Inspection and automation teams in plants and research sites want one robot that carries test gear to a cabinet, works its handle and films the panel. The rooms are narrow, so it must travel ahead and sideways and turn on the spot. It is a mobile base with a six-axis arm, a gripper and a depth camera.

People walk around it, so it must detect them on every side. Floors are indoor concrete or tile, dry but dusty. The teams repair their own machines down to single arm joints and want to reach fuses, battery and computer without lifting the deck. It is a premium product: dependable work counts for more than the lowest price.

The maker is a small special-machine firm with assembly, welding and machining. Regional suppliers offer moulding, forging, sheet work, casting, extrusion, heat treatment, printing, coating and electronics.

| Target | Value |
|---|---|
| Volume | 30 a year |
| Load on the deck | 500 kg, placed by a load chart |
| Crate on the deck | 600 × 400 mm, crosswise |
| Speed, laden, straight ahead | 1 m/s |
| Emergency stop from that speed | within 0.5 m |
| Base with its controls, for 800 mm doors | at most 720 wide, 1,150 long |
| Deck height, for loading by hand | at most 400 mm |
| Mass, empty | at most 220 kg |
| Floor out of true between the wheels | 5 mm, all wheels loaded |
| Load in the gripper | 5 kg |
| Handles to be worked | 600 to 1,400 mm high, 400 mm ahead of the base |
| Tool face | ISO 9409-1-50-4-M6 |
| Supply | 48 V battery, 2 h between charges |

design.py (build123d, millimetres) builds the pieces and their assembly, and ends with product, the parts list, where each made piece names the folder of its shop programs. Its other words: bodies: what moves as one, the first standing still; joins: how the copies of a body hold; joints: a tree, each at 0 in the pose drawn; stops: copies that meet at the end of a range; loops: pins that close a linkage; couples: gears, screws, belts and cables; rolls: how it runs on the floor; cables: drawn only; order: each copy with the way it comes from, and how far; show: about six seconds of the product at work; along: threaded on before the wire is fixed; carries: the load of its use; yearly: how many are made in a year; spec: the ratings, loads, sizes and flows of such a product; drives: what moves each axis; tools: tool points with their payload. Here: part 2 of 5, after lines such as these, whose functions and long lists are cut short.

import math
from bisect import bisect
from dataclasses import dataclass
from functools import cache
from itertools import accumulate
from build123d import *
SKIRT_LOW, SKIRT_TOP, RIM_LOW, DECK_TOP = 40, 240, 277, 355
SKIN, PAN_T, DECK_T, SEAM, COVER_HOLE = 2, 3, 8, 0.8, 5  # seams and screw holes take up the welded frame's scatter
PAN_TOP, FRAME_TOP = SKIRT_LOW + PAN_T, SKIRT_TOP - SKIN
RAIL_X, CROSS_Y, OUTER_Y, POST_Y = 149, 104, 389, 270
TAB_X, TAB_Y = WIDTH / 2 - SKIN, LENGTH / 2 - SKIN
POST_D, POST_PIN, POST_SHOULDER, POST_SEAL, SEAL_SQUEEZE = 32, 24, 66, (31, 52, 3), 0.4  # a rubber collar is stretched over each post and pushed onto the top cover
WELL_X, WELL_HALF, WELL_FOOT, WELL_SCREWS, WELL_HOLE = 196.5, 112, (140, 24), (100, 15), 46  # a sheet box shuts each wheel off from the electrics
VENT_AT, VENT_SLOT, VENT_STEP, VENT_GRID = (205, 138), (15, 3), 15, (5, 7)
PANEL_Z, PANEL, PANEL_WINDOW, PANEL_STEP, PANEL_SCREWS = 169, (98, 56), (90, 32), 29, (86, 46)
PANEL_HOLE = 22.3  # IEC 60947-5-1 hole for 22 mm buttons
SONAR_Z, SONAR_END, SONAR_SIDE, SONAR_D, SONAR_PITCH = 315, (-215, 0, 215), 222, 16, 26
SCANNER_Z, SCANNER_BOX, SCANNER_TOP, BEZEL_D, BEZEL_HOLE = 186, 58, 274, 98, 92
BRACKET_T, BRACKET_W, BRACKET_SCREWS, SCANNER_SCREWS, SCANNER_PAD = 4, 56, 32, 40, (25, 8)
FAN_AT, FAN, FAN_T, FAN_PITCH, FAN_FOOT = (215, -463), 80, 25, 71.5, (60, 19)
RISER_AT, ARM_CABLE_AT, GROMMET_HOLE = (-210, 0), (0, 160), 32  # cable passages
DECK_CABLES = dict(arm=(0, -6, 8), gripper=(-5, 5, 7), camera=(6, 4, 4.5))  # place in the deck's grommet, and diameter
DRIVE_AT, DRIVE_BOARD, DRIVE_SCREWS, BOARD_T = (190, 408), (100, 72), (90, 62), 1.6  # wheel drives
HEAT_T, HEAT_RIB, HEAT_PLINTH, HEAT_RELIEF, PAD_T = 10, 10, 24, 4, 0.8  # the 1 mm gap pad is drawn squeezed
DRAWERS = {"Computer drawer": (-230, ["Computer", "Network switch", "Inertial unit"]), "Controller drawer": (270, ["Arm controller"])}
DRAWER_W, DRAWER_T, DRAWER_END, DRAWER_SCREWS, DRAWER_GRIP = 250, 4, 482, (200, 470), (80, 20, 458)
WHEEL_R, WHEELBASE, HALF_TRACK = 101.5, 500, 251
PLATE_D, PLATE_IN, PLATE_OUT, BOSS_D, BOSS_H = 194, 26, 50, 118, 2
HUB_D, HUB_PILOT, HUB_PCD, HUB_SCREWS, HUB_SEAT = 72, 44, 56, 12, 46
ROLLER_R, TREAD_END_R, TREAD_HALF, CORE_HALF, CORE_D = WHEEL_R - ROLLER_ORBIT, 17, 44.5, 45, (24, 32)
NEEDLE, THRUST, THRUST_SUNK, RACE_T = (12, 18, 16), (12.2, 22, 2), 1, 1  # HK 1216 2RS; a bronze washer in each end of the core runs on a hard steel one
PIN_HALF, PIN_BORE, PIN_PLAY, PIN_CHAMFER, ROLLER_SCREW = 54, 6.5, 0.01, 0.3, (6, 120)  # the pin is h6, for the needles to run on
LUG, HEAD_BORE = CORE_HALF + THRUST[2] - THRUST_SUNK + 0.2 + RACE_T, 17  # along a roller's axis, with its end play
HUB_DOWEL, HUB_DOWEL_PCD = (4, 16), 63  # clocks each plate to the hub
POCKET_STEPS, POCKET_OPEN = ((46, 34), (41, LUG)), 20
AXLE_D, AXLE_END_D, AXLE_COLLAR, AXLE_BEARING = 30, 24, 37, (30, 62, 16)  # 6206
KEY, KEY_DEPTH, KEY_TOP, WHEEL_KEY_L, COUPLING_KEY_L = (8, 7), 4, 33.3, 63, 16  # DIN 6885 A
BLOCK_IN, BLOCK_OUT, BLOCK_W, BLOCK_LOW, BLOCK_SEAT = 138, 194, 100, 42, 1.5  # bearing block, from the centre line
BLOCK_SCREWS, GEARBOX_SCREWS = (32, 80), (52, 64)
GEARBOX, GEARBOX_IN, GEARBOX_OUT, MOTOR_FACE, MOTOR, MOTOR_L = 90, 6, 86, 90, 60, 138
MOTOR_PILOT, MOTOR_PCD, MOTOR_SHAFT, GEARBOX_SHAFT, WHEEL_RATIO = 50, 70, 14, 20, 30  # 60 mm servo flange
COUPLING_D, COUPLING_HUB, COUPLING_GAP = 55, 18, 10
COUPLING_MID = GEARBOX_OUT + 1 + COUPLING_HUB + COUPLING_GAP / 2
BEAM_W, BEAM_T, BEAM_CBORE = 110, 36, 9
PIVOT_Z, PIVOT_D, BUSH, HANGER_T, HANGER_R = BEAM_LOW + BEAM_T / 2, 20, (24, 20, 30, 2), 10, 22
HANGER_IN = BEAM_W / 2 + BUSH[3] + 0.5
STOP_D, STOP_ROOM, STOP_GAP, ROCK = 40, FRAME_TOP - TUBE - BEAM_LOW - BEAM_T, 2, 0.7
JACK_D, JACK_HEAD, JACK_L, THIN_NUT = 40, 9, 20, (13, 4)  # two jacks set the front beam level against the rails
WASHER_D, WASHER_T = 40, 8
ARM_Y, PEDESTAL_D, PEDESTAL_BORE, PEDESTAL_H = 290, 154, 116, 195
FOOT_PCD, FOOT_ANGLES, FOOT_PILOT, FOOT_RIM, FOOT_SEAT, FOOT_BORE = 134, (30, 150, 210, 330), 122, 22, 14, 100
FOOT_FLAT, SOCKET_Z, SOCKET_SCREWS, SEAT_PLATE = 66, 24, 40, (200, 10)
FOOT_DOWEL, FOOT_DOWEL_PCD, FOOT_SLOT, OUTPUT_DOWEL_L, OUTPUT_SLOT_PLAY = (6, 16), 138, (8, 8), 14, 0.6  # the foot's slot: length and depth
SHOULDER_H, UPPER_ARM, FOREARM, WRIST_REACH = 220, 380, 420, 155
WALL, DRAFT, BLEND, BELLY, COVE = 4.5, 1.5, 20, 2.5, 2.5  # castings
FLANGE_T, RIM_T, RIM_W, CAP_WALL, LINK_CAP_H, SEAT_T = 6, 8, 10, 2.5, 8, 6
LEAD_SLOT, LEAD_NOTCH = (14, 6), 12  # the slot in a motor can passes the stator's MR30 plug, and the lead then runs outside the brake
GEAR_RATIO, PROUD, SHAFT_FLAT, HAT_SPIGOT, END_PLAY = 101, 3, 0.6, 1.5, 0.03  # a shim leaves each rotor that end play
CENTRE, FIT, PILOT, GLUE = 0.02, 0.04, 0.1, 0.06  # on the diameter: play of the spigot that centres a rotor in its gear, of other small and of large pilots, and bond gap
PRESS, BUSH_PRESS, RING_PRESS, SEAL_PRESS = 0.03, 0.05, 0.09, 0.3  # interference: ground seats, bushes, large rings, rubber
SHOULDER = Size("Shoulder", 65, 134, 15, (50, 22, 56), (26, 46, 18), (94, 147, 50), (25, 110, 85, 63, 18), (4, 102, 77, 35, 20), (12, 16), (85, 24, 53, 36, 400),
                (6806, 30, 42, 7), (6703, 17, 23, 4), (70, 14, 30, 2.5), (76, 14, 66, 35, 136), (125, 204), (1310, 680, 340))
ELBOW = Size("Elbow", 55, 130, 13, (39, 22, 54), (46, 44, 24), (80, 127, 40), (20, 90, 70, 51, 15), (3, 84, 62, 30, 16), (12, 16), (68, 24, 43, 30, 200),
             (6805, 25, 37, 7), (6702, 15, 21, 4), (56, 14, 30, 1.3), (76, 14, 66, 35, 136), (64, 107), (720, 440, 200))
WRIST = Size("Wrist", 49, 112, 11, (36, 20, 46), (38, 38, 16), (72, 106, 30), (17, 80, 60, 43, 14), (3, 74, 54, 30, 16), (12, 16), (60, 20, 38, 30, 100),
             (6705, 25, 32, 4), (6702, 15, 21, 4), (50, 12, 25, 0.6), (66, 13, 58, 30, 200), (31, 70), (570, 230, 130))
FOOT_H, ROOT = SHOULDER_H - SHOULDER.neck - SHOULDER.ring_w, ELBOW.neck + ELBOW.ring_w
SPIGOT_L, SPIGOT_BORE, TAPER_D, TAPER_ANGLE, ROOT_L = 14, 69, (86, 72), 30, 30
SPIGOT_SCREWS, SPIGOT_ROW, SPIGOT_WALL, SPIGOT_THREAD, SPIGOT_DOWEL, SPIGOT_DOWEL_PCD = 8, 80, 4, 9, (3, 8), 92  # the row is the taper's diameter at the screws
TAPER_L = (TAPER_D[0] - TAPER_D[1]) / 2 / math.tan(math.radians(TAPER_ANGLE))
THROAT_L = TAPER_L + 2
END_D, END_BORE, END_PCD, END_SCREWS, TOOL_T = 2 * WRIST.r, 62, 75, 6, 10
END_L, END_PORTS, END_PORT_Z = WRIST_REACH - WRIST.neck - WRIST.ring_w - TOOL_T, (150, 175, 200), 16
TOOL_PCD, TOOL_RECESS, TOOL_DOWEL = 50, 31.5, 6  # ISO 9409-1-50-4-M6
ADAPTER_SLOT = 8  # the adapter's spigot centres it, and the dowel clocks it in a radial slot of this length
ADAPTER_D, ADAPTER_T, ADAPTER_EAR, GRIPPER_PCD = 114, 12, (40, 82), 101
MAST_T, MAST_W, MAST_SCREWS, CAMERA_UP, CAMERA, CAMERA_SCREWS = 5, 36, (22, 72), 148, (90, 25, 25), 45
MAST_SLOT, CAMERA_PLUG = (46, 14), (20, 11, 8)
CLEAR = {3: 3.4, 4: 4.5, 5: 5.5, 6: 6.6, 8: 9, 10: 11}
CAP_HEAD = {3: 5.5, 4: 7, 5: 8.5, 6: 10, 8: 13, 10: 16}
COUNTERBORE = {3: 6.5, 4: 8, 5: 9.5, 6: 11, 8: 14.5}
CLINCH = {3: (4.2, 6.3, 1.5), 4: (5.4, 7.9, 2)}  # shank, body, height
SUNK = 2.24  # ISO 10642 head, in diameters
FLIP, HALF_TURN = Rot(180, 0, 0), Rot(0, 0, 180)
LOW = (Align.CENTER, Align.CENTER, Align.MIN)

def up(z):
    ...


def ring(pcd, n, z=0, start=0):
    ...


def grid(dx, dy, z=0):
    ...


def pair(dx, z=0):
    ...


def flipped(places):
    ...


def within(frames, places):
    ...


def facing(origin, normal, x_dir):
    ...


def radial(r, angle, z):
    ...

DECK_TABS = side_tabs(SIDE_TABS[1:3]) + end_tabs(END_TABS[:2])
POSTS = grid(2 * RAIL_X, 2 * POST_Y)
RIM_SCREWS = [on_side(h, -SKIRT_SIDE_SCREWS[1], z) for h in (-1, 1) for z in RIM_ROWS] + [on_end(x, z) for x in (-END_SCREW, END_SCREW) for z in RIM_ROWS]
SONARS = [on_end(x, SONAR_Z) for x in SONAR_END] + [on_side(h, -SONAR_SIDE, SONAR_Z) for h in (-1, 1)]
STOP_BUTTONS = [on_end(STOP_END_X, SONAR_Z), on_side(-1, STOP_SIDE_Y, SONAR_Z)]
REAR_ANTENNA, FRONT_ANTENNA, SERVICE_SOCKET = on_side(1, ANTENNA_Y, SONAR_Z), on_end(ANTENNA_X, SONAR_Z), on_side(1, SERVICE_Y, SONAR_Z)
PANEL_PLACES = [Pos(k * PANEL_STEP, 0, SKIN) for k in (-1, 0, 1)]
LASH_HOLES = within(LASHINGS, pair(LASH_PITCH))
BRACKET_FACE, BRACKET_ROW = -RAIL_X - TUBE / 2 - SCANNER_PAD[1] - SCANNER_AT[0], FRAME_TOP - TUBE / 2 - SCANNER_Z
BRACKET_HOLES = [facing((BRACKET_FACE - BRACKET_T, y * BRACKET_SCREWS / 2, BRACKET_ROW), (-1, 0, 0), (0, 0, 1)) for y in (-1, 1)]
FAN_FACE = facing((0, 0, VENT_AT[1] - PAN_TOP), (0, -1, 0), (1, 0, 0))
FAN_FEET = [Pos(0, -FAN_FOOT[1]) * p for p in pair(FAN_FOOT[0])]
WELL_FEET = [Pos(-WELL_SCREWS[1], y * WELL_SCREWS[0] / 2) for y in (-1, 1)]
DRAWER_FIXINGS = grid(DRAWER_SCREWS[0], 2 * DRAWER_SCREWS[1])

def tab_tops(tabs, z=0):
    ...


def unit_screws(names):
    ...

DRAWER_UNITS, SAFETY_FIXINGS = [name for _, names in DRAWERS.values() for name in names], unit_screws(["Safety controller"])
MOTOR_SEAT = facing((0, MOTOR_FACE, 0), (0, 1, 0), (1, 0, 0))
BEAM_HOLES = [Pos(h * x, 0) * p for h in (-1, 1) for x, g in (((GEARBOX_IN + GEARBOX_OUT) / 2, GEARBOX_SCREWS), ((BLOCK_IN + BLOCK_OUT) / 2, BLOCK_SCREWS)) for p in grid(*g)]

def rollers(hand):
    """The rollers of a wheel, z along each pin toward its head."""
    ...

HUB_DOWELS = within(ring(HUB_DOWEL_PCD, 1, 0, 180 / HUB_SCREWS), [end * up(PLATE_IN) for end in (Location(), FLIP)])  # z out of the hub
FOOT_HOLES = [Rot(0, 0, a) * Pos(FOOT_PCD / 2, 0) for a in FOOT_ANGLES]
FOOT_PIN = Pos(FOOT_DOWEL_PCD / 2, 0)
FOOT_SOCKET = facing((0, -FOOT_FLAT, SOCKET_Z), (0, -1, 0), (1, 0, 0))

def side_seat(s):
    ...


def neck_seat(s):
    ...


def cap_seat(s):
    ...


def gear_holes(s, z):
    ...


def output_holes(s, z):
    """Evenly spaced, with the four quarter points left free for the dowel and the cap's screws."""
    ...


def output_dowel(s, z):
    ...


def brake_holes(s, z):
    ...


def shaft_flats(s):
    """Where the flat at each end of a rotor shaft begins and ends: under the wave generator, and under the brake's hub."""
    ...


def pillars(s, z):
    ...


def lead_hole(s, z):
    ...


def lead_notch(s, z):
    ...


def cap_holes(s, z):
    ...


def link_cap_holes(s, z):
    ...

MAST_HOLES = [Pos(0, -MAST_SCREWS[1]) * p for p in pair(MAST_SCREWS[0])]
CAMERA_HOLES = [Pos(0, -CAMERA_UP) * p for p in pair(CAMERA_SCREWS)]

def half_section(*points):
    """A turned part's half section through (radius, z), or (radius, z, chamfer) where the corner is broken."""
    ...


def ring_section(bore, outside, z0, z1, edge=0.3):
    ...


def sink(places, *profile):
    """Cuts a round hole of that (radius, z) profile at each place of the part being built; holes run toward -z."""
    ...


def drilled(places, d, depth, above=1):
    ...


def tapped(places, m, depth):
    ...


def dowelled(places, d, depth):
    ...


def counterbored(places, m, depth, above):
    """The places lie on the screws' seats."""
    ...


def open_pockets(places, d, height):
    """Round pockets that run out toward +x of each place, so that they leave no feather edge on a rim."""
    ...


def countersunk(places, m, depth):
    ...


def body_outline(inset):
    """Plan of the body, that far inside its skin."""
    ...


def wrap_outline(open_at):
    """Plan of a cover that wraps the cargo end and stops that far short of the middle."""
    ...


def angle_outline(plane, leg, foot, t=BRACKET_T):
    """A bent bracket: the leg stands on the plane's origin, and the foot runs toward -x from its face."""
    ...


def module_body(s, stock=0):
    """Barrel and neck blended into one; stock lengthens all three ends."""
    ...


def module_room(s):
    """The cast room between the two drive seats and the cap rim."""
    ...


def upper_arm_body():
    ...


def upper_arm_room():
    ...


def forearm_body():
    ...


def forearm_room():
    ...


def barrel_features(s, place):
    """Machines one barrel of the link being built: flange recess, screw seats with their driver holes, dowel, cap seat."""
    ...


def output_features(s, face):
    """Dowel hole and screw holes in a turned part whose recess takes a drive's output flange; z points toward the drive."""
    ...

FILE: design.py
@cache
def make_socket_plate():
    with BuildPart() as plate:
        with BuildSketch():
            RectangleRounded(*PANEL, 2)
        extrude(amount=SKIN)
        drilled(PANEL_PLACES, PANEL_HOLE, SKIN + 1)
        drilled(grid(*PANEL_SCREWS, SKIN), CLEAR[3], SKIN + 1)
    return plate.part


@cache
def make_rim(*devices):
    with BuildPart() as rim:
        extrude(up(RIM_LOW) * wrap_outline(SEAM / 2), DECK_TOP - RIM_LOW, dir=(0, 0, 1))
        drilled(RIM_SCREWS, COVER_HOLE, SKIN + 1)
        drilled(within(SONARS, pair(SONAR_PITCH)), SONAR_D + 0.3, SKIN + 1)
        drilled(devices, PANEL_HOLE, SKIN + 1)
    return rim.part


def make_rear_rim():
    return make_rim(REAR_ANTENNA, SERVICE_SOCKET)


def make_front_rim():
    return make_rim(FRONT_ANTENNA, *STOP_BUTTONS)


@cache
def make_deck_plate():
    with BuildPart() as deck:
        extrude(body_outline(SKIN + SEAM), DECK_T, dir=(0, 0, 1))
        countersunk(tab_tops(DECK_TABS, DECK_T), 4, DECK_T + 1)
        countersunk(within([up(DECK_T)], POSTS), 10, DECK_T + 1)
        drilled(within([up(DECK_T)], LASH_HOLES), 6, DECK_T + 1)
        drilled(within([Pos(0, ARM_Y, DECK_T)], FOOT_HOLES), CLEAR[8] + 1, DECK_T + 1)
        drilled([Pos(*ARM_CABLE_AT, DECK_T)], GROMMET_HOLE, DECK_T + 1)
    return deck.part


@cache
def make_deck_tray():
    with BuildPart() as tray:
        with BuildSketch():
            add(body_outline(SKIN + SEAM))
            for places, d in ((tab_tops(DECK_TABS) + DRAWER_FIXINGS + SAFETY_FIXINGS, COVER_HOLE), (POSTS, POST_D + 4), ([Pos(*RISER_AT)], GROMMET_HOLE)):
                with Locations(places):
                    Circle(d / 2, mode=Mode.SUBTRACT)
        extrude(amount=SKIN)
    return tray.part


def drawer_screws(name):
    return unit_screws(DRAWERS[name][1])


@cache
def make_drawer(name):
    inner = DRAWERS[name][0]
    end = math.copysign(1, inner)
    with BuildPart() as drawer:
        with BuildSketch():
            with Locations((0, (inner + end * DRAWER_END) / 2)):
                RectangleRounded(DRAWER_W, abs(inner - end * DRAWER_END), 10)
            with Locations((0, end * DRAWER_GRIP[2])):
                SlotOverall(*DRAWER_GRIP[:2], mode=Mode.SUBTRACT)
        extrude(amount=DRAWER_T)
        countersunk(flipped(drawer_screws(name)), 4, DRAWER_T + 1)
        drilled([up(DRAWER_T) * p for p in DRAWER_FIXINGS if p.position.Y * end > 0], 4, DRAWER_T + 1)
    return drawer.part


@cache
def make_wheel_well():
    """Back wall, two end walls and a foot. The top cover is its roof and the skirt its front; sealant closes the seams to pan and cover."""
    reach, height, (foot_l, foot_w) = TAB_X - SEAM - WELL_X, FRAME_TOP - SEAM - PAN_TOP, WELL_FOOT
    with BuildPart() as well:
        with BuildSketch():
            RectangleRounded(2 * reach, 2 * WELL_HALF, 2 * SKIN, align=(Align.MIN, Align.CENTER))
            with Locations((reach, 0)):
                RectangleRounded(2 * (reach - SKIN), 2 * (WELL_HALF - SKIN), SKIN, mode=Mode.SUBTRACT)
                Rectangle(reach, 2 * WELL_HALF, align=(Align.MIN, Align.CENTER), mode=Mode.SUBTRACT)
        extrude(amount=height)
        Box(2 * SKIN, foot_l + 2 * SKIN, 3 * SKIN, align=LOW, mode=Mode.SUBTRACT)  # bend reliefs
        extrude(angle_outline(Plane((SKIN, 0, 0), x_dir=(1, 0, 0), z_dir=(0, -1, 0)), 3 * SKIN, foot_w + SKIN, SKIN), foot_l / 2, both=True)
        drilled([facing((SKIN, 0, WHEEL_R - PAN_TOP), (1, 0, 0), (0, 0, 1))], WELL_HOLE, SKIN + 1)
        drilled(within([up(SKIN)], WELL_FEET), CLINCH[4][0], SKIN + 1)
    return well.part


@cache
def make_scanner_bezel():
    bore, spigot = SCANNER_BOX / 2 + 1, BEZEL_HOLE / 2 - 0.2
    with BuildPart() as bezel:
        revolve(half_section((bore, 0.3 - SKIN), (spigot, 0.3 - SKIN, 0.4), (spigot, 0), (BEZEL_D / 2, 0), (BEZEL_D / 2, 1.5, 0.6), (spigot - 3, 1.5), (spigot - 6, 0.5), (bore, 0.5)), Axis.Z)
    return bezel.part


@cache
def make_scanner_bracket():
    with BuildPart() as bracket:
        extrude(angle_outline(Plane((BRACKET_FACE, 0, -BRACKET_T), x_dir=(1, 0, 0), z_dir=(0, -1, 0)), BRACKET_ROW + 17, BRACKET_FACE + SCANNER_BOX / 2 + 2), BRACKET_W / 2, both=True)
        drilled(pair(SCANNER_SCREWS), CLEAR[4], BRACKET_T + 1)
        with BuildSketch(*BRACKET_HOLES):
            SlotOverall(CLEAR[5] + 4, CLEAR[5])  # to level the scan plane
        extrude(amount=-BRACKET_T, mode=Mode.SUBTRACT)
    return bracket.part


@cache
def make_fan_bracket():
    with BuildPart() as bracket:
        extrude(angle_outline(Plane((0, BRACKET_T, 0), x_dir=(0, 1, 0), z_dir=(1, 0, 0)), VENT_AT[1] - PAN_TOP + FAN / 2 + 4, FAN_FOOT[1] + 11), FAN / 2 + 4, both=True)
        drilled([FAN_FACE], FAN - 4, BRACKET_T + 1)
        drilled(within([FAN_FACE], grid(FAN_PITCH, FAN_PITCH)) + within([up(BRACKET_T)], FAN_FEET), 4, BRACKET_T + 1)
    return bracket.part


@cache
def make_heat_plate():
    (l, w), inner = DRIVE_BOARD, DRIVE_BOARD[0] - 2 * HEAT_RIB
    with BuildPart() as plate:
        Box(l, w, HEAT_T, align=LOW)
        with Locations(up(HEAT_T - PAD_T)):
            Box(inner, w, PAD_T, align=LOW, mode=Mode.SUBTRACT)
        with BuildSketch(Plane.XY.offset(HEAT_T)):
            with Locations([(0, y * (w + HEAT_PLINTH) / 2) for y in (-1, 1)]):
                RectangleRounded(inner, w, 6.5)  # room for the terminals' legs
        extrude(amount=-HEAT_RELIEF, mode=Mode.SUBTRACT)
        drilled(grid(*DRIVE_SCREWS, HEAT_T), 3, HEAT_T + 1)
        drilled(pair(DRIVE_SCREWS[0], HEAT_T), 4, HEAT_T + 1)
    return plate.part


@cache
def make_wheel_drive_board():
    with BuildPart() as board:
        Box(*DRIVE_BOARD, BOARD_T, align=LOW)
        drilled(grid(*DRIVE_SCREWS, BOARD_T), 3.2, BOARD_T + 1)
    return board.part


# ---------------------------------------------------------------- running gear
@cache
def make_axle_beam():
    with BuildPart() as beam:
        Box(2 * BLOCK_OUT, BEAM_W, BEAM_T)
        with Locations(pair(2 * BLOCK_OUT, -BEAM_T / 2)):
            Box(2 * (BLOCK_OUT - BLOCK_IN), BEAM_W, 2 * BLOCK_SEAT, mode=Mode.SUBTRACT)
        r = BUSH[0] / 2
        sink([Rot(90, 0, 0)], (r + 0.5, BEAM_W / 2), (r, BEAM_W / 2 - 0.5), (r, 0.5 - BEAM_W / 2), (r + 0.5, -BEAM_W / 2))
        counterbored(within([up(BEAM_T / 2 - BEAM_CBORE)], BEAM_HOLES), 8, BEAM_T, above=BEAM_CBORE + 1)
        tapped(pair(2 * RAIL_X, BEAM_T / 2), 8, 16)
    return beam.part


PIN_HEAD, PIN_TIP = HANGER_IN + HANGER_T, -HANGER_IN - HANGER_T - 0.2


@cache
def make_pivot_pin():
    r = (PIVOT_D - FIT) / 2
    with BuildPart() as pin:
        revolve(half_section((0, PIN_TIP), (r, PIN_TIP, 1), (r, PIN_HEAD), (r + 3, PIN_HEAD, 0.3), (r + 3, PIN_HEAD + 5, 1), (0, PIN_HEAD + 5)), Axis.Z)
        tapped([up(PIN_TIP) * FLIP], 10, 25)
    return pin.part


BLOCK_L, BLOCK_TOP, BLOCK_CORNER = BLOCK_OUT - BLOCK_IN, GEARBOX / 2 + BLOCK_SEAT, 22
BLOCK_GROOVE, BEARING_GAP = (65, 2.15), BLOCK_L - 2 * AXLE_BEARING[2]  # DIN 472


@cache
def make_bearing_block():
    r, half = (AXLE_BEARING[1] - PRESS) / 2, BLOCK_L / 2
    with BuildPart() as block:
        with BuildSketch() as outline:
            with Locations((-BLOCK_LOW, 0)):
                Rectangle(BLOCK_LOW + BLOCK_TOP, BLOCK_W, align=(Align.MIN, Align.CENTER))
            fillet(outline.vertices().group_by(Axis.X)[0], BLOCK_CORNER)
        extrude(amount=half, both=True)
        sink([Location()], (r + 0.5, half), (r, half - 0.5), (r, 0.5 - half), (r + 0.5, -half))
        drilled([end * up(BEARING_GAP / 2) for end in (Location(), FLIP)], *BLOCK_GROOVE, above=0)
        tapped(within([Rot(0, 90, 0)], grid(*BLOCK_SCREWS, BLOCK_TOP)), 8, 18)
    return block.part


AXLE_START, AXLE_STEP, AXLE_TIP = COUPLING_MID + COUPLING_GAP / 2, COUPLING_MID + COUPLING_GAP / 2 + COUPLING_HUB, TAB_X - 1
AXLE_GROOVE = (28.6, 1.6)  # DIN 471
AXLE_KEYS = [Pos(d / 2 - KEY_DEPTH, 0, z) * Rot(0, 90, 0) for d, z in ((AXLE_D, HALF_TRACK), (AXLE_END_D, AXLE_START + COUPLING_HUB / 2))]


@cache
def make_axle():
    seat, wheel, end, groove, hub = AXLE_D / 2 + 0.005, (AXLE_D - FIT) / 2, (AXLE_END_D - FIT) / 2, AXLE_GROOVE[0] / 2, HALF_TRACK - PLATE_OUT
    with BuildPart() as axle:
        revolve(half_section((0, AXLE_START), (end, AXLE_START, 0.5), (end, AXLE_STEP), (seat, AXLE_STEP, 0.8), (seat, BLOCK_IN - AXLE_GROOVE[1]), (groove, BLOCK_IN - AXLE_GROOVE[1]),
                             (groove, BLOCK_IN), (seat, BLOCK_IN), (seat, BLOCK_OUT), (AXLE_COLLAR / 2, BLOCK_OUT, 0.3), (AXLE_COLLAR / 2, hub, 0.3), (wheel, hub), (wheel, AXLE_TIP, 1), (0, AXLE_TIP)), Axis.Z)
        tapped([up(AXLE_TIP)], 10, 21)
        for place, length in zip(AXLE_KEYS, (WHEEL_KEY_L, COUPLING_KEY_L)):
            with BuildSketch(place):
                SlotOverall(length, KEY[0] - PRESS)  # P9
            extrude(amount=KEY_DEPTH + 1, mode=Mode.SUBTRACT)
    return axle.part


@cache
def make_end_washer():
    with BuildPart() as washer:
        revolve(half_section((0, 0), (WASHER_D / 2, 0, 0.5), (WASHER_D / 2, WASHER_T, 1.5), (0, WASHER_T)), Axis.Z)
        countersunk([up(WASHER_T)], 10, WASHER_T + 1)
    return washer.part


@cache
def make_wheel_hub():
    bore, pilot = AXLE_D / 2, (HUB_PILOT - FIT) / 2
    with BuildPart() as hub:
        revolve(half_section((bore, -PLATE_OUT, 0.8), (pilot, -PLATE_OUT, 0.8), (pilot, -PLATE_IN), (HUB_D / 2, -PLATE_IN, 0.5), (HUB_D / 2, PLATE_IN, 0.5), (pilot, PLATE_IN),
                             (pilot, PLATE_OUT, 0.8), (bore, PLATE_OUT, 0.8)), Axis.Z)
        drilled(ring(HUB_PCD, HUB_SCREWS, PLATE_IN), CLEAR[5], 2 * PLATE_IN + 1)
        dowelled(HUB_DOWELS, HUB_DOWEL[0], HUB_DOWEL[1] / 2 + 0.5)
        Box(KEY_TOP - bore, KEY[0], 2 * PLATE_OUT, align=(Align.MIN, Align.CENTER, Align.CENTER), mode=Mode.SUBTRACT)
    return hub.part


def plate_section(way):
    """Half section of the outer (1) or inner (-1) wheel plate."""
    bore, rim, boss = HUB_PILOT / 2, PLATE_D / 2, PLATE_OUT + BOSS_H
    face = [(BOSS_D / 2 + BOSS_H, PLATE_OUT), (BOSS_D / 2, boss), (bore, boss, 0.5)] if way > 0 else [(bore, PLATE_OUT, 0.5)]
    return half_section(*[(p[0], way * p[1], *p[2:]) for p in [(bore, PLATE_IN, 0.8), (rim, PLATE_IN, 1), (rim, PLATE_OUT, 1), *face]])


def roller_pockets(places):
    """Stepped pockets along -z of each place, open to the rim so that the rollers drop in."""
    for d, depth in POCKET_STEPS:
        open_pockets(places, d, -depth)


@cache
def make_outer_plate(hand):
    with BuildPart() as plate:
        revolve(plate_section(1), Axis.Z)
        counterbored(ring(HUB_PCD, HUB_SCREWS, HUB_SEAT), 5, PLATE_OUT, above=10)
        roller_pockets(flipped(rollers(hand)))
        open_pockets(within(rollers(hand), [up(PIN_HALF)]), HEAD_BORE, PIN_HALF)
        drilled(within(rollers(hand), [up(PIN_HALF)]), NEEDLE[0], PIN_HALF - LUG + 1)
        dowelled(flipped(HUB_DOWELS[:1]), HUB_DOWEL[0], HUB_DOWEL[1] / 2 + 0.5)
    return plate.part


@cache
def make_inner_plate(hand):
    with BuildPart() as plate:
        revolve(plate_section(-1), Axis.Z)
        tapped(ring(HUB_PCD, HUB_SCREWS, -PLATE_IN), 5, 11)
        roller_pockets(rollers(hand))
        drilled(within(rollers(hand), [up(-LUG)]), NEEDLE[0], PIN_HALF - LUG)
        tapped(within(rollers(hand), [up(-PIN_HALF)]), ROLLER_SCREW[0], ROLLER_SCREW[1] - 2 * PIN_HALF + 2)
        dowelled(flipped(HUB_DOWELS[1:]), HUB_DOWEL[0], HUB_DOWEL[1] / 2 + 0.5)
    return plate.part


CORE_SIDE = [(CORE_D[0] / 2, -CORE_HALF + 6), (CORE_D[1] / 2, -12), (CORE_D[1] / 2, 12), (CORE_D[0] / 2, CORE_HALF - 6)]


@cache
def make_roller_core():
    seat, recess, floor, end = (NEEDLE[1] - PRESS) / 2, THRUST[1] / 2, CORE_HALF - THRUST_SUNK, CORE_D[0] / 2  # drawn cups want R6 in aluminium
    with BuildPart() as core:
        revolve(half_section((seat, -floor, 0.4), (recess, -floor), (recess, -CORE_HALF, 0.2), (end, -CORE_HALF, 0.2), *CORE_SIDE, (end, CORE_HALF, 0.2), (recess, CORE_HALF, 0.2), (recess, floor),
                             (seat, floor, 0.4)), Axis.Z)
    return core.part


@cache
def make_roller_pin():
    """Hollow; its screw draws it onto the floor of its seat in the inner plate."""
    bore, r = PIN_BORE / 2, (NEEDLE[0] - PIN_PLAY) / 2
    with BuildPart() as pin:
        revolve(half_section((bore, -PIN_HALF), (r, -PIN_HALF, PIN_CHAMFER), (r, PIN_HALF, PIN_CHAMFER), (bore, PIN_HALF)), Axis.Z)
    return pin.part


@cache
def make_roller_tread():
    with BuildPart() as tread:
        with BuildSketch(Plane.XZ):
            with BuildLine():
                Polyline((TREAD_END_R, -TREAD_HALF), (CORE_D[0] / 2, -TREAD_HALF), *CORE_SIDE, (CORE_D[0] / 2, TREAD_HALF), (TREAD_END_R, TREAD_HALF))
                ThreePointArc((TREAD_END_R, TREAD_HALF), (ROLLER_R, 0), (TREAD_END_R, -TREAD_HALF))
            make_face()
        revolve(axis=Axis.Z)
    return tread.part


# ---------------------------------------------------------------- arm: pedestal, foot, housings, links, caps
@cache
def make_pedestal():
    bore, r, pilot = PEDESTAL_BORE / 2, PEDESTAL_D / 2, (FOOT_PILOT - PILOT) / 2
    with BuildPart() as pedestal:
        revolve(half_section((bore, 0, 0.5), (r, 0, 0.5), (r, PEDESTAL_H, 0.5), (pilot, PEDESTAL_H), (pilot, PEDESTAL_H + 2.5, 0.5), (bore, PEDESTAL_H + 2.5, 0.5)), Axis.Z)
        tapped(within([up(PEDESTAL_H)], FOOT_HOLES) + flipped(FOOT_HOLES), 8, 20)
        dowelled([up(PEDESTAL_H) * FOOT_PIN], FOOT_DOWEL[0], 10)
    return pedestal.part


@cache
def make_foot():
    s, r = SHOULDER, PEDESTAL_D / 2
    floor, roof = FOOT_H - FLANGE_T, FOOT_H - FLANGE_T - s.web
    with BuildPart() as foot:
        revolve(half_section((FOOT_PILOT / 2, 0, 0.5), (r, 0, 0.5), (r, FOOT_RIM + 4), (r - 9, FOOT_RIM + 16), (s.r + 2, FOOT_H - 14), (s.r, FOOT_H - 5), (s.r, FOOT_H, 0.5), (s.spline_d / 2, FOOT_H, 0.5),
                             (s.spline_d / 2, floor), (s.link_cap[2] / 2, floor), (s.link_cap[2] / 2, roof), (FOOT_BORE / 2, roof), (FOOT_BORE / 2, 3), (FOOT_PILOT / 2, 3)), Axis.Z)
        output_features(s, up(FOOT_H))
        counterbored(within([up(FOOT_SEAT)], FOOT_HOLES), 8, FOOT_SEAT + 1, above=FOOT_H)
        with BuildSketch(FOOT_PIN):
            SlotOverall(FOOT_SLOT[0], FOOT_DOWEL[0])  # H8 across
        extrude(amount=FOOT_SLOT[1], mode=Mode.SUBTRACT)
        with Locations(FOOT_SOCKET):
            Box(PEDESTAL_D, 2 * FOOT_H, r, align=LOW, mode=Mode.SUBTRACT)
        drilled([FOOT_SOCKET], 18, FOOT_FLAT - FOOT_BORE / 2 + 5)
        tapped(within([FOOT_SOCKET], pair(SOCKET_SCREWS)), 3, 8)
    return foot.part


@cache
def make_housing(s):
    bore, shelf = s.gear[1] / 2 + FIT / 2, s.can_d / 2 + 1
    seats = [side_seat(s) * FLIP, neck_seat(s) * FLIP]
    with BuildPart() as housing:
        add(module_body(s))
        add(module_room(s), mode=Mode.SUBTRACT)
        sink(seats, (bore + 0.5, 0), (bore, -0.5), (bore, -s.shelf), (shelf, -s.shelf), (shelf, -s.shelf_end - 0.5))
        drilled(within(seats, gear_holes(s, -s.shelf)), s.screw, s.shelf_end - s.shelf + COVE, above=0.2)
        drilled([cap_seat(s)], 2 * (s.rim[2] - RIM_W), RIM_T + 0.5)
        tapped(within([cap_seat(s)], cap_holes(s, 0)), 3, 5.2)
    return housing.part


@cache
def make_upper_arm():
    with BuildPart() as link:
        add(upper_arm_body())
        add(upper_arm_room(), mode=Mode.SUBTRACT)
        barrel_features(SHOULDER, Location())
        barrel_features(ELBOW, up(UPPER_ARM))
    return link.part


def spigot_screws(out):
    """Square to the spigot's taper, and that far out from it."""
    z = SPIGOT_L + TAPER_L * (TAPER_D[0] - SPIGOT_ROW) / (TAPER_D[0] - TAPER_D[1])
    return within(ring(SPIGOT_ROW, SPIGOT_SCREWS, z, 180 / SPIGOT_SCREWS), [Rot(0, 90 - TAPER_ANGLE, 0) * up(out)])


SPIGOT_PIN = Pos(SPIGOT_DOWEL_PCD / 2, 0, SPIGOT_L)


@cache
def make_forearm():
    mouth, throat = (d / 2 for d in TAPER_D)
    with BuildPart() as link:
        add(forearm_body())
        add(forearm_room(), mode=Mode.SUBTRACT)
        barrel_features(WRIST, up(FOREARM))
        sink([up(ROOT + SPIGOT_L) * FLIP], (mouth, 0), (throat, -TAPER_L), (throat, -THROAT_L - 0.5))
        counterbored(within([up(ROOT)], spigot_screws(SPIGOT_WALL)), 4, SPIGOT_WALL + 1, above=12)
        dowelled([up(ROOT) * SPIGOT_PIN * FLIP], SPIGOT_DOWEL[0], SPIGOT_DOWEL[1] / 2 + 0.5)
    return link.part


@cache
def make_forearm_spigot():
    """The taper's screws clamp with 28 kN, which holds 170 N m by friction and 14 kN along the forearm. It doesn't lock: with them out, the forearm lifts off."""
    s, (mouth, throat), floor, tip = ELBOW, (d / 2 for d in TAPER_D), FLANGE_T + ELBOW.web, SPIGOT_L + TAPER_L
    with BuildPart() as spigot:
        revolve(half_section((s.spline_d / 2, 0, 0.5), (s.r, 0, 0.5), (s.r, SPIGOT_L, 0.3), (mouth, SPIGOT_L), (throat, tip), (SPIGOT_BORE / 2, tip, 0.3), (SPIGOT_BORE / 2, floor),
                             (s.link_cap[2] / 2, floor), (s.link_cap[2] / 2, FLANGE_T), (s.spline_d / 2, FLANGE_T)), Axis.Z)
        output_features(s, FLIP)
        drilled(spigot_screws(0), 4, SPIGOT_THREAD)
        dowelled([SPIGOT_PIN], SPIGOT_DOWEL[0], SPIGOT_DOWEL[1] / 2 + 0.5)
    return spigot.part


def cap_dome(s, wall=0):
    height, crown, edge = s.cap
    with BuildSketch(Plane.XZ) as dome:
        Polygon((0, 0), (s.rim[2] - wall, 0), (crown - wall, height - wall), (0, height - wall), align=None)
        fillet(dome.vertices().sort_by_distance((crown, height))[0], edge - wall)
    return dome.sketch


CAP_FLANGE, O_RING, O_GROOVE = 4, 2, (2.7, 1.6)  # cord, and width and depth of its groove
SEAL_WASHER, LINK_CAP_SEAT = (3.6, 7.5, 1), 3.5  # the link caps' screws stand inside the O-ring, and are sealed under their heads


def cap_seal_r(s):
    return s.rim[2] - RIM_W + 1.5


def link_seal_r(s):
    return s.link_cap[0] / 2 - 2.5


@cache
def make_module_cap(s):
    spigot = s.rim[2] - RIM_W - 0.25
    with BuildPart() as hollow:
        revolve(cap_dome(s, CAP_WALL), Axis.Z)
        split(bisect_by=Plane.XY.offset(CAP_FLANGE))
        drilled(cap_holes(s, 0), COUNTERBORE[3] + 3.5, 0, above=s.cap[0])
    with BuildPart() as cap:
        revolve(cap_dome(s), Axis.Z)
        revolve(half_section((0, -2), (spigot, -2, 0.5), (spigot, 0), (0, 0)), Axis.Z)
        add(hollow.part, mode=Mode.SUBTRACT)
        drilled([up(CAP_FLANGE)], 2 * spigot - 3.5, CAP_FLANGE + 3, above=0)
        revolve(half_section(*[(cap_seal_r(s) + x * O_GROOVE[0] / 2, z * O_GROOVE[1]) for x, z in ((-1, 0), (1, 0), (1, 1), (-1, 1))]), Axis.Z, mode=Mode.SUBTRACT)
        open_pockets(cap_holes(s, CAP_FLANGE), COUNTERBORE[3], s.cap[0])
        drilled(cap_holes(s, CAP_FLANGE), CLEAR[3], CAP_FLANGE + 1)
    return cap.part


@cache
def make_link_cap(s):
    r, spigot = s.link_cap[0] / 2, s.link_cap[2] / 2 - 0.25
    with BuildPart() as cap:
        with BuildSketch(Plane.XZ) as dome:
            with BuildLine():
                Polyline((0, LINK_CAP_H + 1), (0, LINK_CAP_H - 2), (spigot - 2, LINK_CAP_H - 2), (spigot - 2, -3), (spigot - 0.6, -3), (spigot, -2.4), (spigot, 0), (r, 0), (r, LINK_CAP_H - 1))
                TangentArc((0, LINK_CAP_H + 1), (r, LINK_CAP_H - 1), tangent=(1, 0))
            make_face()
            fillet(dome.vertices().sort_by_distance((r, LINK_CAP_H))[0], 4)
            with Locations((link_seal_r(s), 0)):
                Rectangle(O_GROOVE[0], 2 * O_GROOVE[1], mode=Mode.SUBTRACT)
        revolve(axis=Axis.Z)
        drilled(link_cap_holes(s, LINK_CAP_SEAT), SEAL_WASHER[1] + 0.5, 0, above=LINK_CAP_H)
        drilled(link_cap_holes(s, LINK_CAP_SEAT), CLEAR[3], LINK_CAP_SEAT + 1)
    return cap.part


# ---------------------------------------------------------------- arm: the made parts of a drive
@cache
def make_motor_can(s):
    bore, seat, step, lip = (s.motor[0] + GLUE) / 2, s.bearing[2] / 2, s.rear - 1, s.lip
    with BuildPart() as can:
        revolve(half_section((bore, s.can, 0.5), (s.gear[1] / 2 - 0.1, s.can, 0.3), (s.gear[1] / 2 - 0.1, s.shelf, 0.6), (s.can_d / 2, s.shelf), (s.can_d / 2, s.back, 0.5), (seat - 2.5, s.back, 0.3),
                             (seat - 2.5, lip), (seat, lip), (seat, s.rear, 0.4), (bore - 2, s.rear), (bore - 2, step), (bore, step)), Axis.Z)
        drilled(gear_holes(s, s.shelf), CLEAR[s.screw], s.shelf - s.can + 1, above=0.2)
        drilled(brake_holes(s, s.back), 3, s.back - s.rear + 0.5)
        tapped(pillars(s, s.back), 3, s.stud)
        with BuildSketch(*lead_hole(s, s.back)):
            SlotOverall(*LEAD_SLOT, rotation=90)
        extrude(amount=step - s.back, mode=Mode.SUBTRACT)
    return can.part

@cache
def make_front_plate(s):
    """Its spigot centres the rotor's front bearing in the gear's own register, and its pilot the can; the housing's bore stays clear of both."""
    seat, pilot, spigot, r, top = s.bearing[2] / 2, (s.motor[0] + GLUE - FIT) / 2, (s.spline_d - CENTRE) / 2, s.gear[1] / 2 - 0.1, s.can + 2
    floor, face = top - s.bearing[3], s.plate - HAT_SPIGOT
    boss = [(seat - 2, floor - 1.5), (seat + 3, floor - 1.5, 0.5), (seat + 3, face)] if floor - 1.5 < face else [(seat - 2, face)]
    with BuildPart() as plate:
        revolve(half_section(*boss, (spigot, face, 0.3), (spigot, s.plate), (r, s.plate, 0.3), (r, s.can, 0.4), (pilot, s.can), (pilot, top, 0.4), (seat, top, 0.4), (seat, floor), (seat - 2, floor)), Axis.Z)
        drilled(gear_holes(s, s.can), CLEAR[s.screw], s.can - s.plate + 1, above=0.2)
    return plate.part


def rotor_span(s):
    return s.stator + 4, s.stator + s.motor[1] - 4


def flat_side(s, z0, z1):
    """What lies beyond a rotor shaft's flat, as far as the hub on it."""
    return Solid.make_box(SHAFT_FLAT + 1, s.end_d / 2, z1 - z0, Plane((s.end_d / 2 - SHAFT_FLAT, -s.end_d / 4, z0)))


@cache
def make_rotor_shaft(s):
    d = s.bearing[1]
    bore, seat, end, shoulder, rotor = s.tube[0] / 2 + 1, d / 2 + 0.005, (s.end_d + PRESS) / 2, d / 2 + min(1.3, (s.bearing[2] - d) / 7), (s.motor[3] - GLUE) / 2
    front, collar, guide, floor = 3 - s.ring_w, rotor_span(s)[0], s.guide_seat / 2, s.tip - s.guide[3]
    with BuildPart() as shaft:
        revolve(half_section((bore, front, 0.3), (end, front, 0.4), (end, s.cam_end), (seat, s.cam_end + 0.8), (seat, s.can + 2), (shoulder, s.can + 2), (shoulder, s.stator), (rotor + 1.5, s.stator, 0.3),
                             (rotor + 1.5, collar, 0.3), (rotor, collar), (rotor, s.rear - 1.5, 0.3), (shoulder, s.rear - 1.5), (shoulder, s.rear), (seat, s.rear), (seat, s.back + 0.2),
                             (end, s.back + 1), (end, s.tip, 0.3), (guide, s.tip, 0.3), (guide, floor), (bore, floor)), Axis.Z)
        add([flat_side(s, *span) for span in shaft_flats(s)], mode=Mode.SUBTRACT)
    return shaft.part


@cache
def make_output_flange(s):
    bore, r, pilot, face = (s.tube_d - BUSH_PRESS) / 2, (s.spline_d - PILOT) / 2, (s.gear[3] - FIT) / 2, -s.ring_w
    with BuildPart() as flange:
        revolve(half_section((bore, face - FLANGE_T, 0.5), (r, face - FLANGE_T, 0.6), (r, face, 0.3), (pilot, face), (pilot, face + 2, 0.4), (bore, face + 2, 0.5)), Axis.Z)
        drilled(output_holes(s, face), CLEAR[s.screw], FLANGE_T + 1, above=0.2)
        with BuildSketch(*output_dowel(s, face)):
            SlotOverall(s.screw + OUTPUT_SLOT_PLAY, s.screw)  # H8 across
        extrude(amount=-FLANGE_T, mode=Mode.SUBTRACT)
    return flange.part


@cache
def make_cable_tube(s):
    with BuildPart() as tube:
        with BuildSketch(Plane.XY.offset(-s.ring_w - FLANGE_T)):
            Circle(s.tube_d / 2)
            Circle(s.tube[0] / 2 - s.tube[1], mode=Mode.SUBTRACT)
        extrude(amount=s.ring_w + FLANGE_T + s.reader - 1)
    return tube.part


def seal_span(s):
    return 0.6 - s.ring_w, 0.6 - s.ring_w + s.screw


@cache
def make_joint_ring(s):
    """The bright ring: pressed on the gear's outer race, it carries the output seal."""
    bore, seat, (front, back) = (s.gear[1] - RING_PRESS) / 2, s.spline_d / 2 + 6, seal_span(s)
    with BuildPart() as band:
        revolve(half_section((seat, front, 0.3), (s.r - 0.3, front, 0.4), (s.r - 0.3, 0, 0.4), (bore, 0, 0.4), (bore, back), (seat, back)), Axis.Z)
    return band.part


@cache
def make_joint_board(s):
    with BuildPart() as board:
        Cylinder(s.board[0] / 2, BOARD_T, align=LOW)
        drilled([up(BOARD_T)], s.board[1], BOARD_T + 1)
        drilled(pillars(s, BOARD_T), 3.2, BOARD_T + 1)
        drilled([FLIP * lead_notch(s, 0)], LEAD_NOTCH, BOARD_T + 1)
    return board.part


# ---------------------------------------------------------------- arm: tool end
END_PORT_PLACES = [radial(END_D / 2, a, END_PORT_Z) for a in END_PORTS]


@cache
def make_wrist_end():
    s, floor = WRIST, FLANGE_T + WRIST.web
    with BuildPart() as end:
        revolve(half_section((s.spline_d / 2, 0, 0.5), (END_D / 2, 0, 1), (END_D / 2, END_L, 0.4), (END_BORE / 2, END_L, 0.5), (END_BORE / 2, floor), (s.link_cap[2] / 2, floor),
                             (s.link_cap[2] / 2, FLANGE_T), (s.spline_d / 2, FLANGE_T)), Axis.Z)
        output_features(s, FLIP)
        tapped(ring(END_PCD, END_SCREWS, END_L, 45), 4, 8)
        drilled(END_PORT_PLACES, 8, (END_D - END_BORE) / 2 + 1)
    return end.part


@cache
def make_tool_flange():
    """ISO 9409-1-50-4-M6."""
    pilot = (END_BORE - PILOT) / 2
    with BuildPart() as flange:
        revolve(half_section((6, -TOOL_T - 2, 0.5), (pilot, -TOOL_T - 2, 0.5), (pilot, -TOOL_T), (END_D / 2, -TOOL_T, 0.4), (END_D / 2, 0, 0.8), (TOOL_RECESS / 2, 0, 0.5), (TOOL_RECESS / 2, -6), (6, -6)), Axis.Z)
        drilled(ring(TOOL_PCD, 4, 0, 45), 6, TOOL_T + 3)
        dowelled(ring(TOOL_PCD, 1), TOOL_DOWEL, 7)
        counterbored(ring(END_PCD, END_SCREWS, -5, 45), 4, TOOL_T, above=6)
    return flange.part


@cache
def make_gripper_adapter():
    with BuildPart() as adapter:
        with BuildSketch() as outline:
            Circle(ADAPTER_D / 2)
            Rectangle(*ADAPTER_EAR, align=(Align.CENTER, Align.MAX))
            fillet(outline.vertices().filter_by(lambda v: v.Y < -ADAPTER_D / 4), 7)
        extrude(amount=ADAPTER_T)
        revolve(half_section((0, -4), ((TOOL_RECESS - FIT) / 2, -4, 0.5), ((TOOL_RECESS - FIT) / 2, 0), (0, 0)), Axis.Z)
        counterbored(ring(TOOL_PCD, 4, ADAPTER_T - 7, 45), 6, ADAPTER_T, above=8)
        with BuildSketch(*ring(TOOL_PCD, 1)):
            SlotOverall(ADAPTER_SLOT, TOOL_DOWEL)  # H8 across
        extrude(amount=ADAPTER_T, mode=Mode.SUBTRACT)
        drilled(ring(GRIPPER_PCD, 4, ADAPTER_T, 45), CLEAR[5], ADAPTER_T + 1)
        drilled(within([up(ADAPTER_T)], MAST_HOLES), 4, ADAPTER_T + 1)
    return adapter.part


@cache
def make_camera_mast():
    foot, head = MAST_SCREWS[1] - 8, CAMERA_UP + 8
    with BuildPart() as mast:
        with BuildSketch() as outline:
            with Locations((0, -foot)):
                Rectangle(MAST_W, head - foot, align=(Align.CENTER, Align.MAX))
            with Locations((0, -CAMERA_UP)):
                Rectangle(CAMERA_SCREWS + 16, 16)
            fillet(outline.vertices(), 4)
            with Locations((0, -(foot + head) / 2)):
                SlotOverall(*MAST_SLOT, rotation=90, mode=Mode.SUBTRACT)
        extrude(amount=MAST_T)
        drilled(within([up(MAST_T)], MAST_HOLES), CLEAR[4], MAST_T + 1)
        drilled(within([up(MAST_T)], CAMERA_HOLES), CLEAR[3], MAST_T + 1)
    return mast.part


# ---------------------------------------------------------------- bought: fasteners, bearings, seals
def hex_socket(z, flats, depth):
    """Cuts a key socket down from z in the part being built."""
    add(Solid.extrude(Face(Wire.make_polygon([p.position for p in ring(flats / math.cos(math.pi / 6), 6, z)])), (0, 0, -depth)), mode=Mode.SUBTRACT)


@cache
def make_cap_screw(m, length):
    with BuildPart() as screw:
        revolve(half_section((0, -length), (m / 2, -length, 0.12 * m), (m / 2, 0), (CAP_HEAD[m] / 2, 0), (CAP_HEAD[m] / 2, m, 0.1 * m), (0, m)), Axis.Z)
        hex_socket(m, 0.8 * m, 0.55 * m)
    return screw.part


@cache
def make_button_screw(m, length):
    with BuildPart() as screw:
        revolve(half_section((0, -length), (m / 2, -length, 0.12 * m), (m / 2, 0), (0.95 * m, 0), (0.95 * m, 0.1 * m), (0.72 * m, 0.37 * m), (0.4 * m, 0.55 * m), (0, 0.55 * m)), Axis.Z)
        hex_socket(0.55 * m, 0.6 * m, 0.35 * m)
    return screw.part


@cache
def make_sunk_screw(m, length):
    with BuildPart() as screw:
        revolve(half_section((0, -length), (m / 2, -length, 0.1 * m), (m / 2, (1 - SUNK) * m / 2), (SUNK * m / 2, 0), (0, 0)), Axis.Z)
        hex_socket(0, 0.6 * m, 0.45 * m)
    return screw.part


@cache
def make_dowel(d, length):
    with BuildPart() as dowel:
        revolve(half_section((0, 0), (d / 2, 0, 0.1 * d), (d / 2, length, 0.1 * d), (0, length)), Axis.Z)
    return dowel.part


@cache
def make_key(length):
    with BuildPart() as key:
        with BuildSketch():
            SlotOverall(length, KEY[0])
        extrude(amount=KEY[1])
    return key.part


@cache
def make_sleeve(bore, outside, length, edge=0.3):
    with BuildPart() as sleeve:
        revolve(ring_section(bore, outside, 0, length, edge), Axis.Z)
    return sleeve.part


def make_inner_ring(bore, outside, width):
    return make_sleeve(bore, bore + 0.32 * (outside - bore), width)


def make_outer_ring(bore, outside, width):
    return make_sleeve(bore + 0.32 * (outside - bore) + 0.1, outside, width)


@cache
def make_flanged_bush(bore, outside, length, flange_d, flange_t):
    """The flange stands on z = 0."""
    with BuildPart() as bush:
        revolve(half_section((bore / 2, -length), (outside / 2, -length, 0.4), (outside / 2, 0), (flange_d / 2, 0), (flange_d / 2, flange_t), (bore / 2, flange_t, 0.3)), Axis.Z)
    return bush.part


@cache
def make_circlip(groove, thickness):
    with BuildPart() as clip:
        with BuildSketch():
            with Locations((-0.6, 0)):
                Circle(groove / 2 + 3)
            Circle(groove / 2, mode=Mode.SUBTRACT)
            Rectangle(groove, 4, align=(Align.MIN, Align.CENTER), mode=Mode.SUBTRACT)
        extrude(amount=thickness)
    return clip.part


@cache
def make_bore_circlip(groove, thickness):
    with BuildPart() as clip:
        with BuildSketch():
            Circle(groove / 2)
            with Locations((1, 0)):
                Circle(groove / 2 - 4.5, mode=Mode.SUBTRACT)
            Rectangle(groove, 16, align=(Align.MIN, Align.CENTER), mode=Mode.SUBTRACT)
        extrude(amount=-thickness)
    return clip.part


@cache
def make_clinch_nut(m):
    shank, body, height = CLINCH[m]
    with BuildPart() as nut:
        revolve(half_section((m / 2, -0.9), (shank / 2, -0.9), (shank / 2, 0), (body / 2, 0), (body / 2, height), (m / 2, height)), Axis.Z)
    return nut.part


@cache
def make_o_ring(r):
    with BuildPart() as seal:
        Torus(r, O_RING / 2)
    return seal.part


@cache
def make_grommet():
    bore, r, lip = GROMMET_HOLE / 2 - 3, GROMMET_HOLE / 2, GROMMET_HOLE / 2 + 1.5
    with BuildPart() as grommet:
        revolve(half_section((bore, -2, 0.8), (lip, -2, 1), (lip, 0), (r, 0), (r, SKIN), (lip, SKIN), (lip, SKIN + 2, 1), (bore, SKIN + 2, 0.8)), Axis.Z)
    return grommet.part


@cache
def make_deck_grommet():
    r, lip = (GROMMET_HOLE + SEAL_PRESS) / 2, GROMMET_HOLE / 2 + 1.5
    with BuildPart() as grommet:
        revolve(half_section((0, -2), (lip, -2, 1), (lip, 0), (r, 0), (r, DECK_T), (lip, DECK_T), (lip, DECK_T + 2, 1), (0, DECK_T + 2)), Axis.Z)
        for x, y, d in DECK_CABLES.values():
            drilled([Pos(x, y, DECK_T + 2)], d, DECK_T + 5)
    return grommet.part


@cache
def make_thin_nut(m):
    with BuildPart() as nut:
        with BuildSketch():
            RegularPolygon(THIN_NUT[0] / 2, 6, major_radius=False)
            Circle(m / 2, mode=Mode.SUBTRACT)
        extrude(amount=THIN_NUT[1])
    return nut.part


@cache
def make_jack():
    """A levelling foot, sole upward; its stud hangs from z = 0."""
    with BuildPart() as jack:
        with BuildSketch():
            RegularPolygon(THIN_NUT[0] / 2, 6, major_radius=False)
        extrude(amount=JACK_HEAD)
        revolve(half_section((0, -JACK_L), (4, -JACK_L, 0.8), (4, THIN_NUT[1]), (JACK_D / 2, THIN_NUT[1], 2), (JACK_D / 2, JACK_HEAD, 0.5), (0, JACK_HEAD)), Axis.Z)
    return jack.part


@cache
def make_bump_stop():
    with BuildPart() as stop:
        revolve(half_section((0, -13), (4, -13, 0.8), (4, 0), (STOP_D / 2, 0), (STOP_D / 2, STOP_ROOM - STOP_GAP, 0.5), (0, STOP_ROOM - STOP_GAP)), Axis.Z)
    return stop.part


# ---------------------------------------------------------------- bought: wheel drive
GEARBOX_L, SHAFT_JOURNAL, INPUT_JOURNAL = GEARBOX_OUT - GEARBOX_IN, 30, 24
GEARBOX_TAPS = [Rot(0, a, 0) * p for a in (90, -90) for p in grid(*GEARBOX_SCREWS, GEARBOX / 2)]


@cache
def make_gearbox():
    """Output along z, motor along y; tapped on top and underneath."""
    with BuildPart() as box:
        Box(GEARBOX, GEARBOX, GEARBOX_L)
        chamfer(box.edges().filter_by(Axis.Z), 5)
        with Locations(MOTOR_SEAT):
            Cylinder(35, MOTOR_FACE - GEARBOX / 2, align=(Align.CENTER, Align.CENTER, Align.MAX))
            Box(MOTOR + 10, MOTOR + 10, 12, align=(Align.CENTER, Align.CENTER, Align.MAX))
        drilled([up(GEARBOX_L / 2)], SHAFT_JOURNAL + 0.1, GEARBOX_L - 15)
        drilled([up(GEARBOX_L / 2 - 16)], SHAFT_JOURNAL + 6.2, 6.2, above=0)
        drilled([MOTOR_SEAT], INPUT_JOURNAL + 0.1, MOTOR_FACE - 5)
        drilled([MOTOR_SEAT], MOTOR_PILOT + FIT, 3.5)
        drilled(within([MOTOR_SEAT], ring(MOTOR_PCD, 4, 0, 45)), 5, 11)
        drilled(GEARBOX_TAPS, 8, 17)
    return box.part


@cache
def make_gearbox_output():
    face, r, tip = GEARBOX_L / 2, SHAFT_JOURNAL / 2, GEARBOX_L / 2 + 1 + COUPLING_HUB
    with BuildPart() as shaft:
        revolve(half_section((0, 16 - face), (r, 16 - face), (r, face - 22.1), (r + 3, face - 22.1), (r + 3, face - 16.1), (r, face - 16.1), (r, face + 1), (GEARBOX_SHAFT / 2, face + 1),
                             (GEARBOX_SHAFT / 2, tip, 0.5), (0, tip)), Axis.Z)
        with Locations((GEARBOX_SHAFT / 2, 0, tip - COUPLING_HUB / 2)):
            Box(5, 6, COUPLING_HUB - 2)
    return shaft.part


@cache
def make_gearbox_input():
    r, tip = INPUT_JOURNAL / 2, SHAFT_JOURNAL / 2 + 0.2 - MOTOR_FACE
    with BuildPart() as pinion:
        revolve(half_section((0, tip), (r, tip, 2), (r, -4), (MOTOR_SHAFT / 2, -4, 0.5), (MOTOR_SHAFT / 2, -30), (0, -30)), Axis.Z)
    return pinion.part


@cache
def make_wheel_motor():
    with BuildPart() as motor:
        Box(MOTOR, MOTOR, MOTOR_L, align=LOW)
        chamfer(motor.edges().filter_by(Axis.Z), 3)
        with Locations(up(-3)):
            Cylinder(MOTOR_PILOT / 2, 3, align=LOW)
        with Locations([(0, y * MOTOR / 2, z) for y in (-1, 1) for z in (MOTOR_L - 55, MOTOR_L - 18)]):
            Box(22, 16, 20)
        sink(ring(MOTOR_PCD, 4, 8, 45), (7, MOTOR_L), (7, 0), (CLEAR[5] / 2, 0), (CLEAR[5] / 2, -9))
        sink([Location()], (8.55, MOTOR_L - 10), (8.55, 80.1), (15.3, 80.1), (15.3, 19.9), (8.55, 19.9), (8.55, -4))
    return motor.part


@cache
def make_motor_shaft():
    with BuildPart() as shaft:
        revolve(half_section((0, -30), (MOTOR_SHAFT / 2, -30, 0.5), (MOTOR_SHAFT / 2, -3), (8.5, -3), (8.5, 20), (15, 20), (15, 80), (8.5, 80), (8.5, MOTOR_L - 11), (0, MOTOR_L - 11)), Axis.Z)
    return shaft.part


def jaws(start, n, step, sweep):
    return [Solid.revolve(half_section((15, -COUPLING_GAP / 2), (COUPLING_D / 2, -COUPLING_GAP / 2), (COUPLING_D / 2, COUPLING_GAP / 2), (15, COUPLING_GAP / 2)), sweep, Axis.Z)
            .rotate(Axis.Z, start + step * k - sweep / 2) for k in range(n)]


@cache
def make_coupling_hub(bore, key_w, key_top, start):
    """The spider's middle is the origin, and the hub lies above it."""
    with BuildPart() as hub:
        revolve(half_section((bore / 2, COUPLING_GAP / 2), (COUPLING_D / 2, COUPLING_GAP / 2), (COUPLING_D / 2, COUPLING_GAP / 2 + COUPLING_HUB, 1), (bore / 2, COUPLING_GAP / 2 + COUPLING_HUB, 0.5)), Axis.Z)
        Box(key_top, key_w, 3 * COUPLING_HUB, align=(Align.MIN, Align.CENTER, Align.MIN), mode=Mode.SUBTRACT)
        add(jaws(start, 3, 120, 36))
    return hub.part


@cache
def make_spider():
    with BuildPart() as spider:
        Cylinder(COUPLING_D / 2, COUPLING_GAP)
        Cylinder(8, COUPLING_GAP, mode=Mode.SUBTRACT)
        add(jaws(0, 6, 60, 36), mode=Mode.SUBTRACT)
    return spider.part
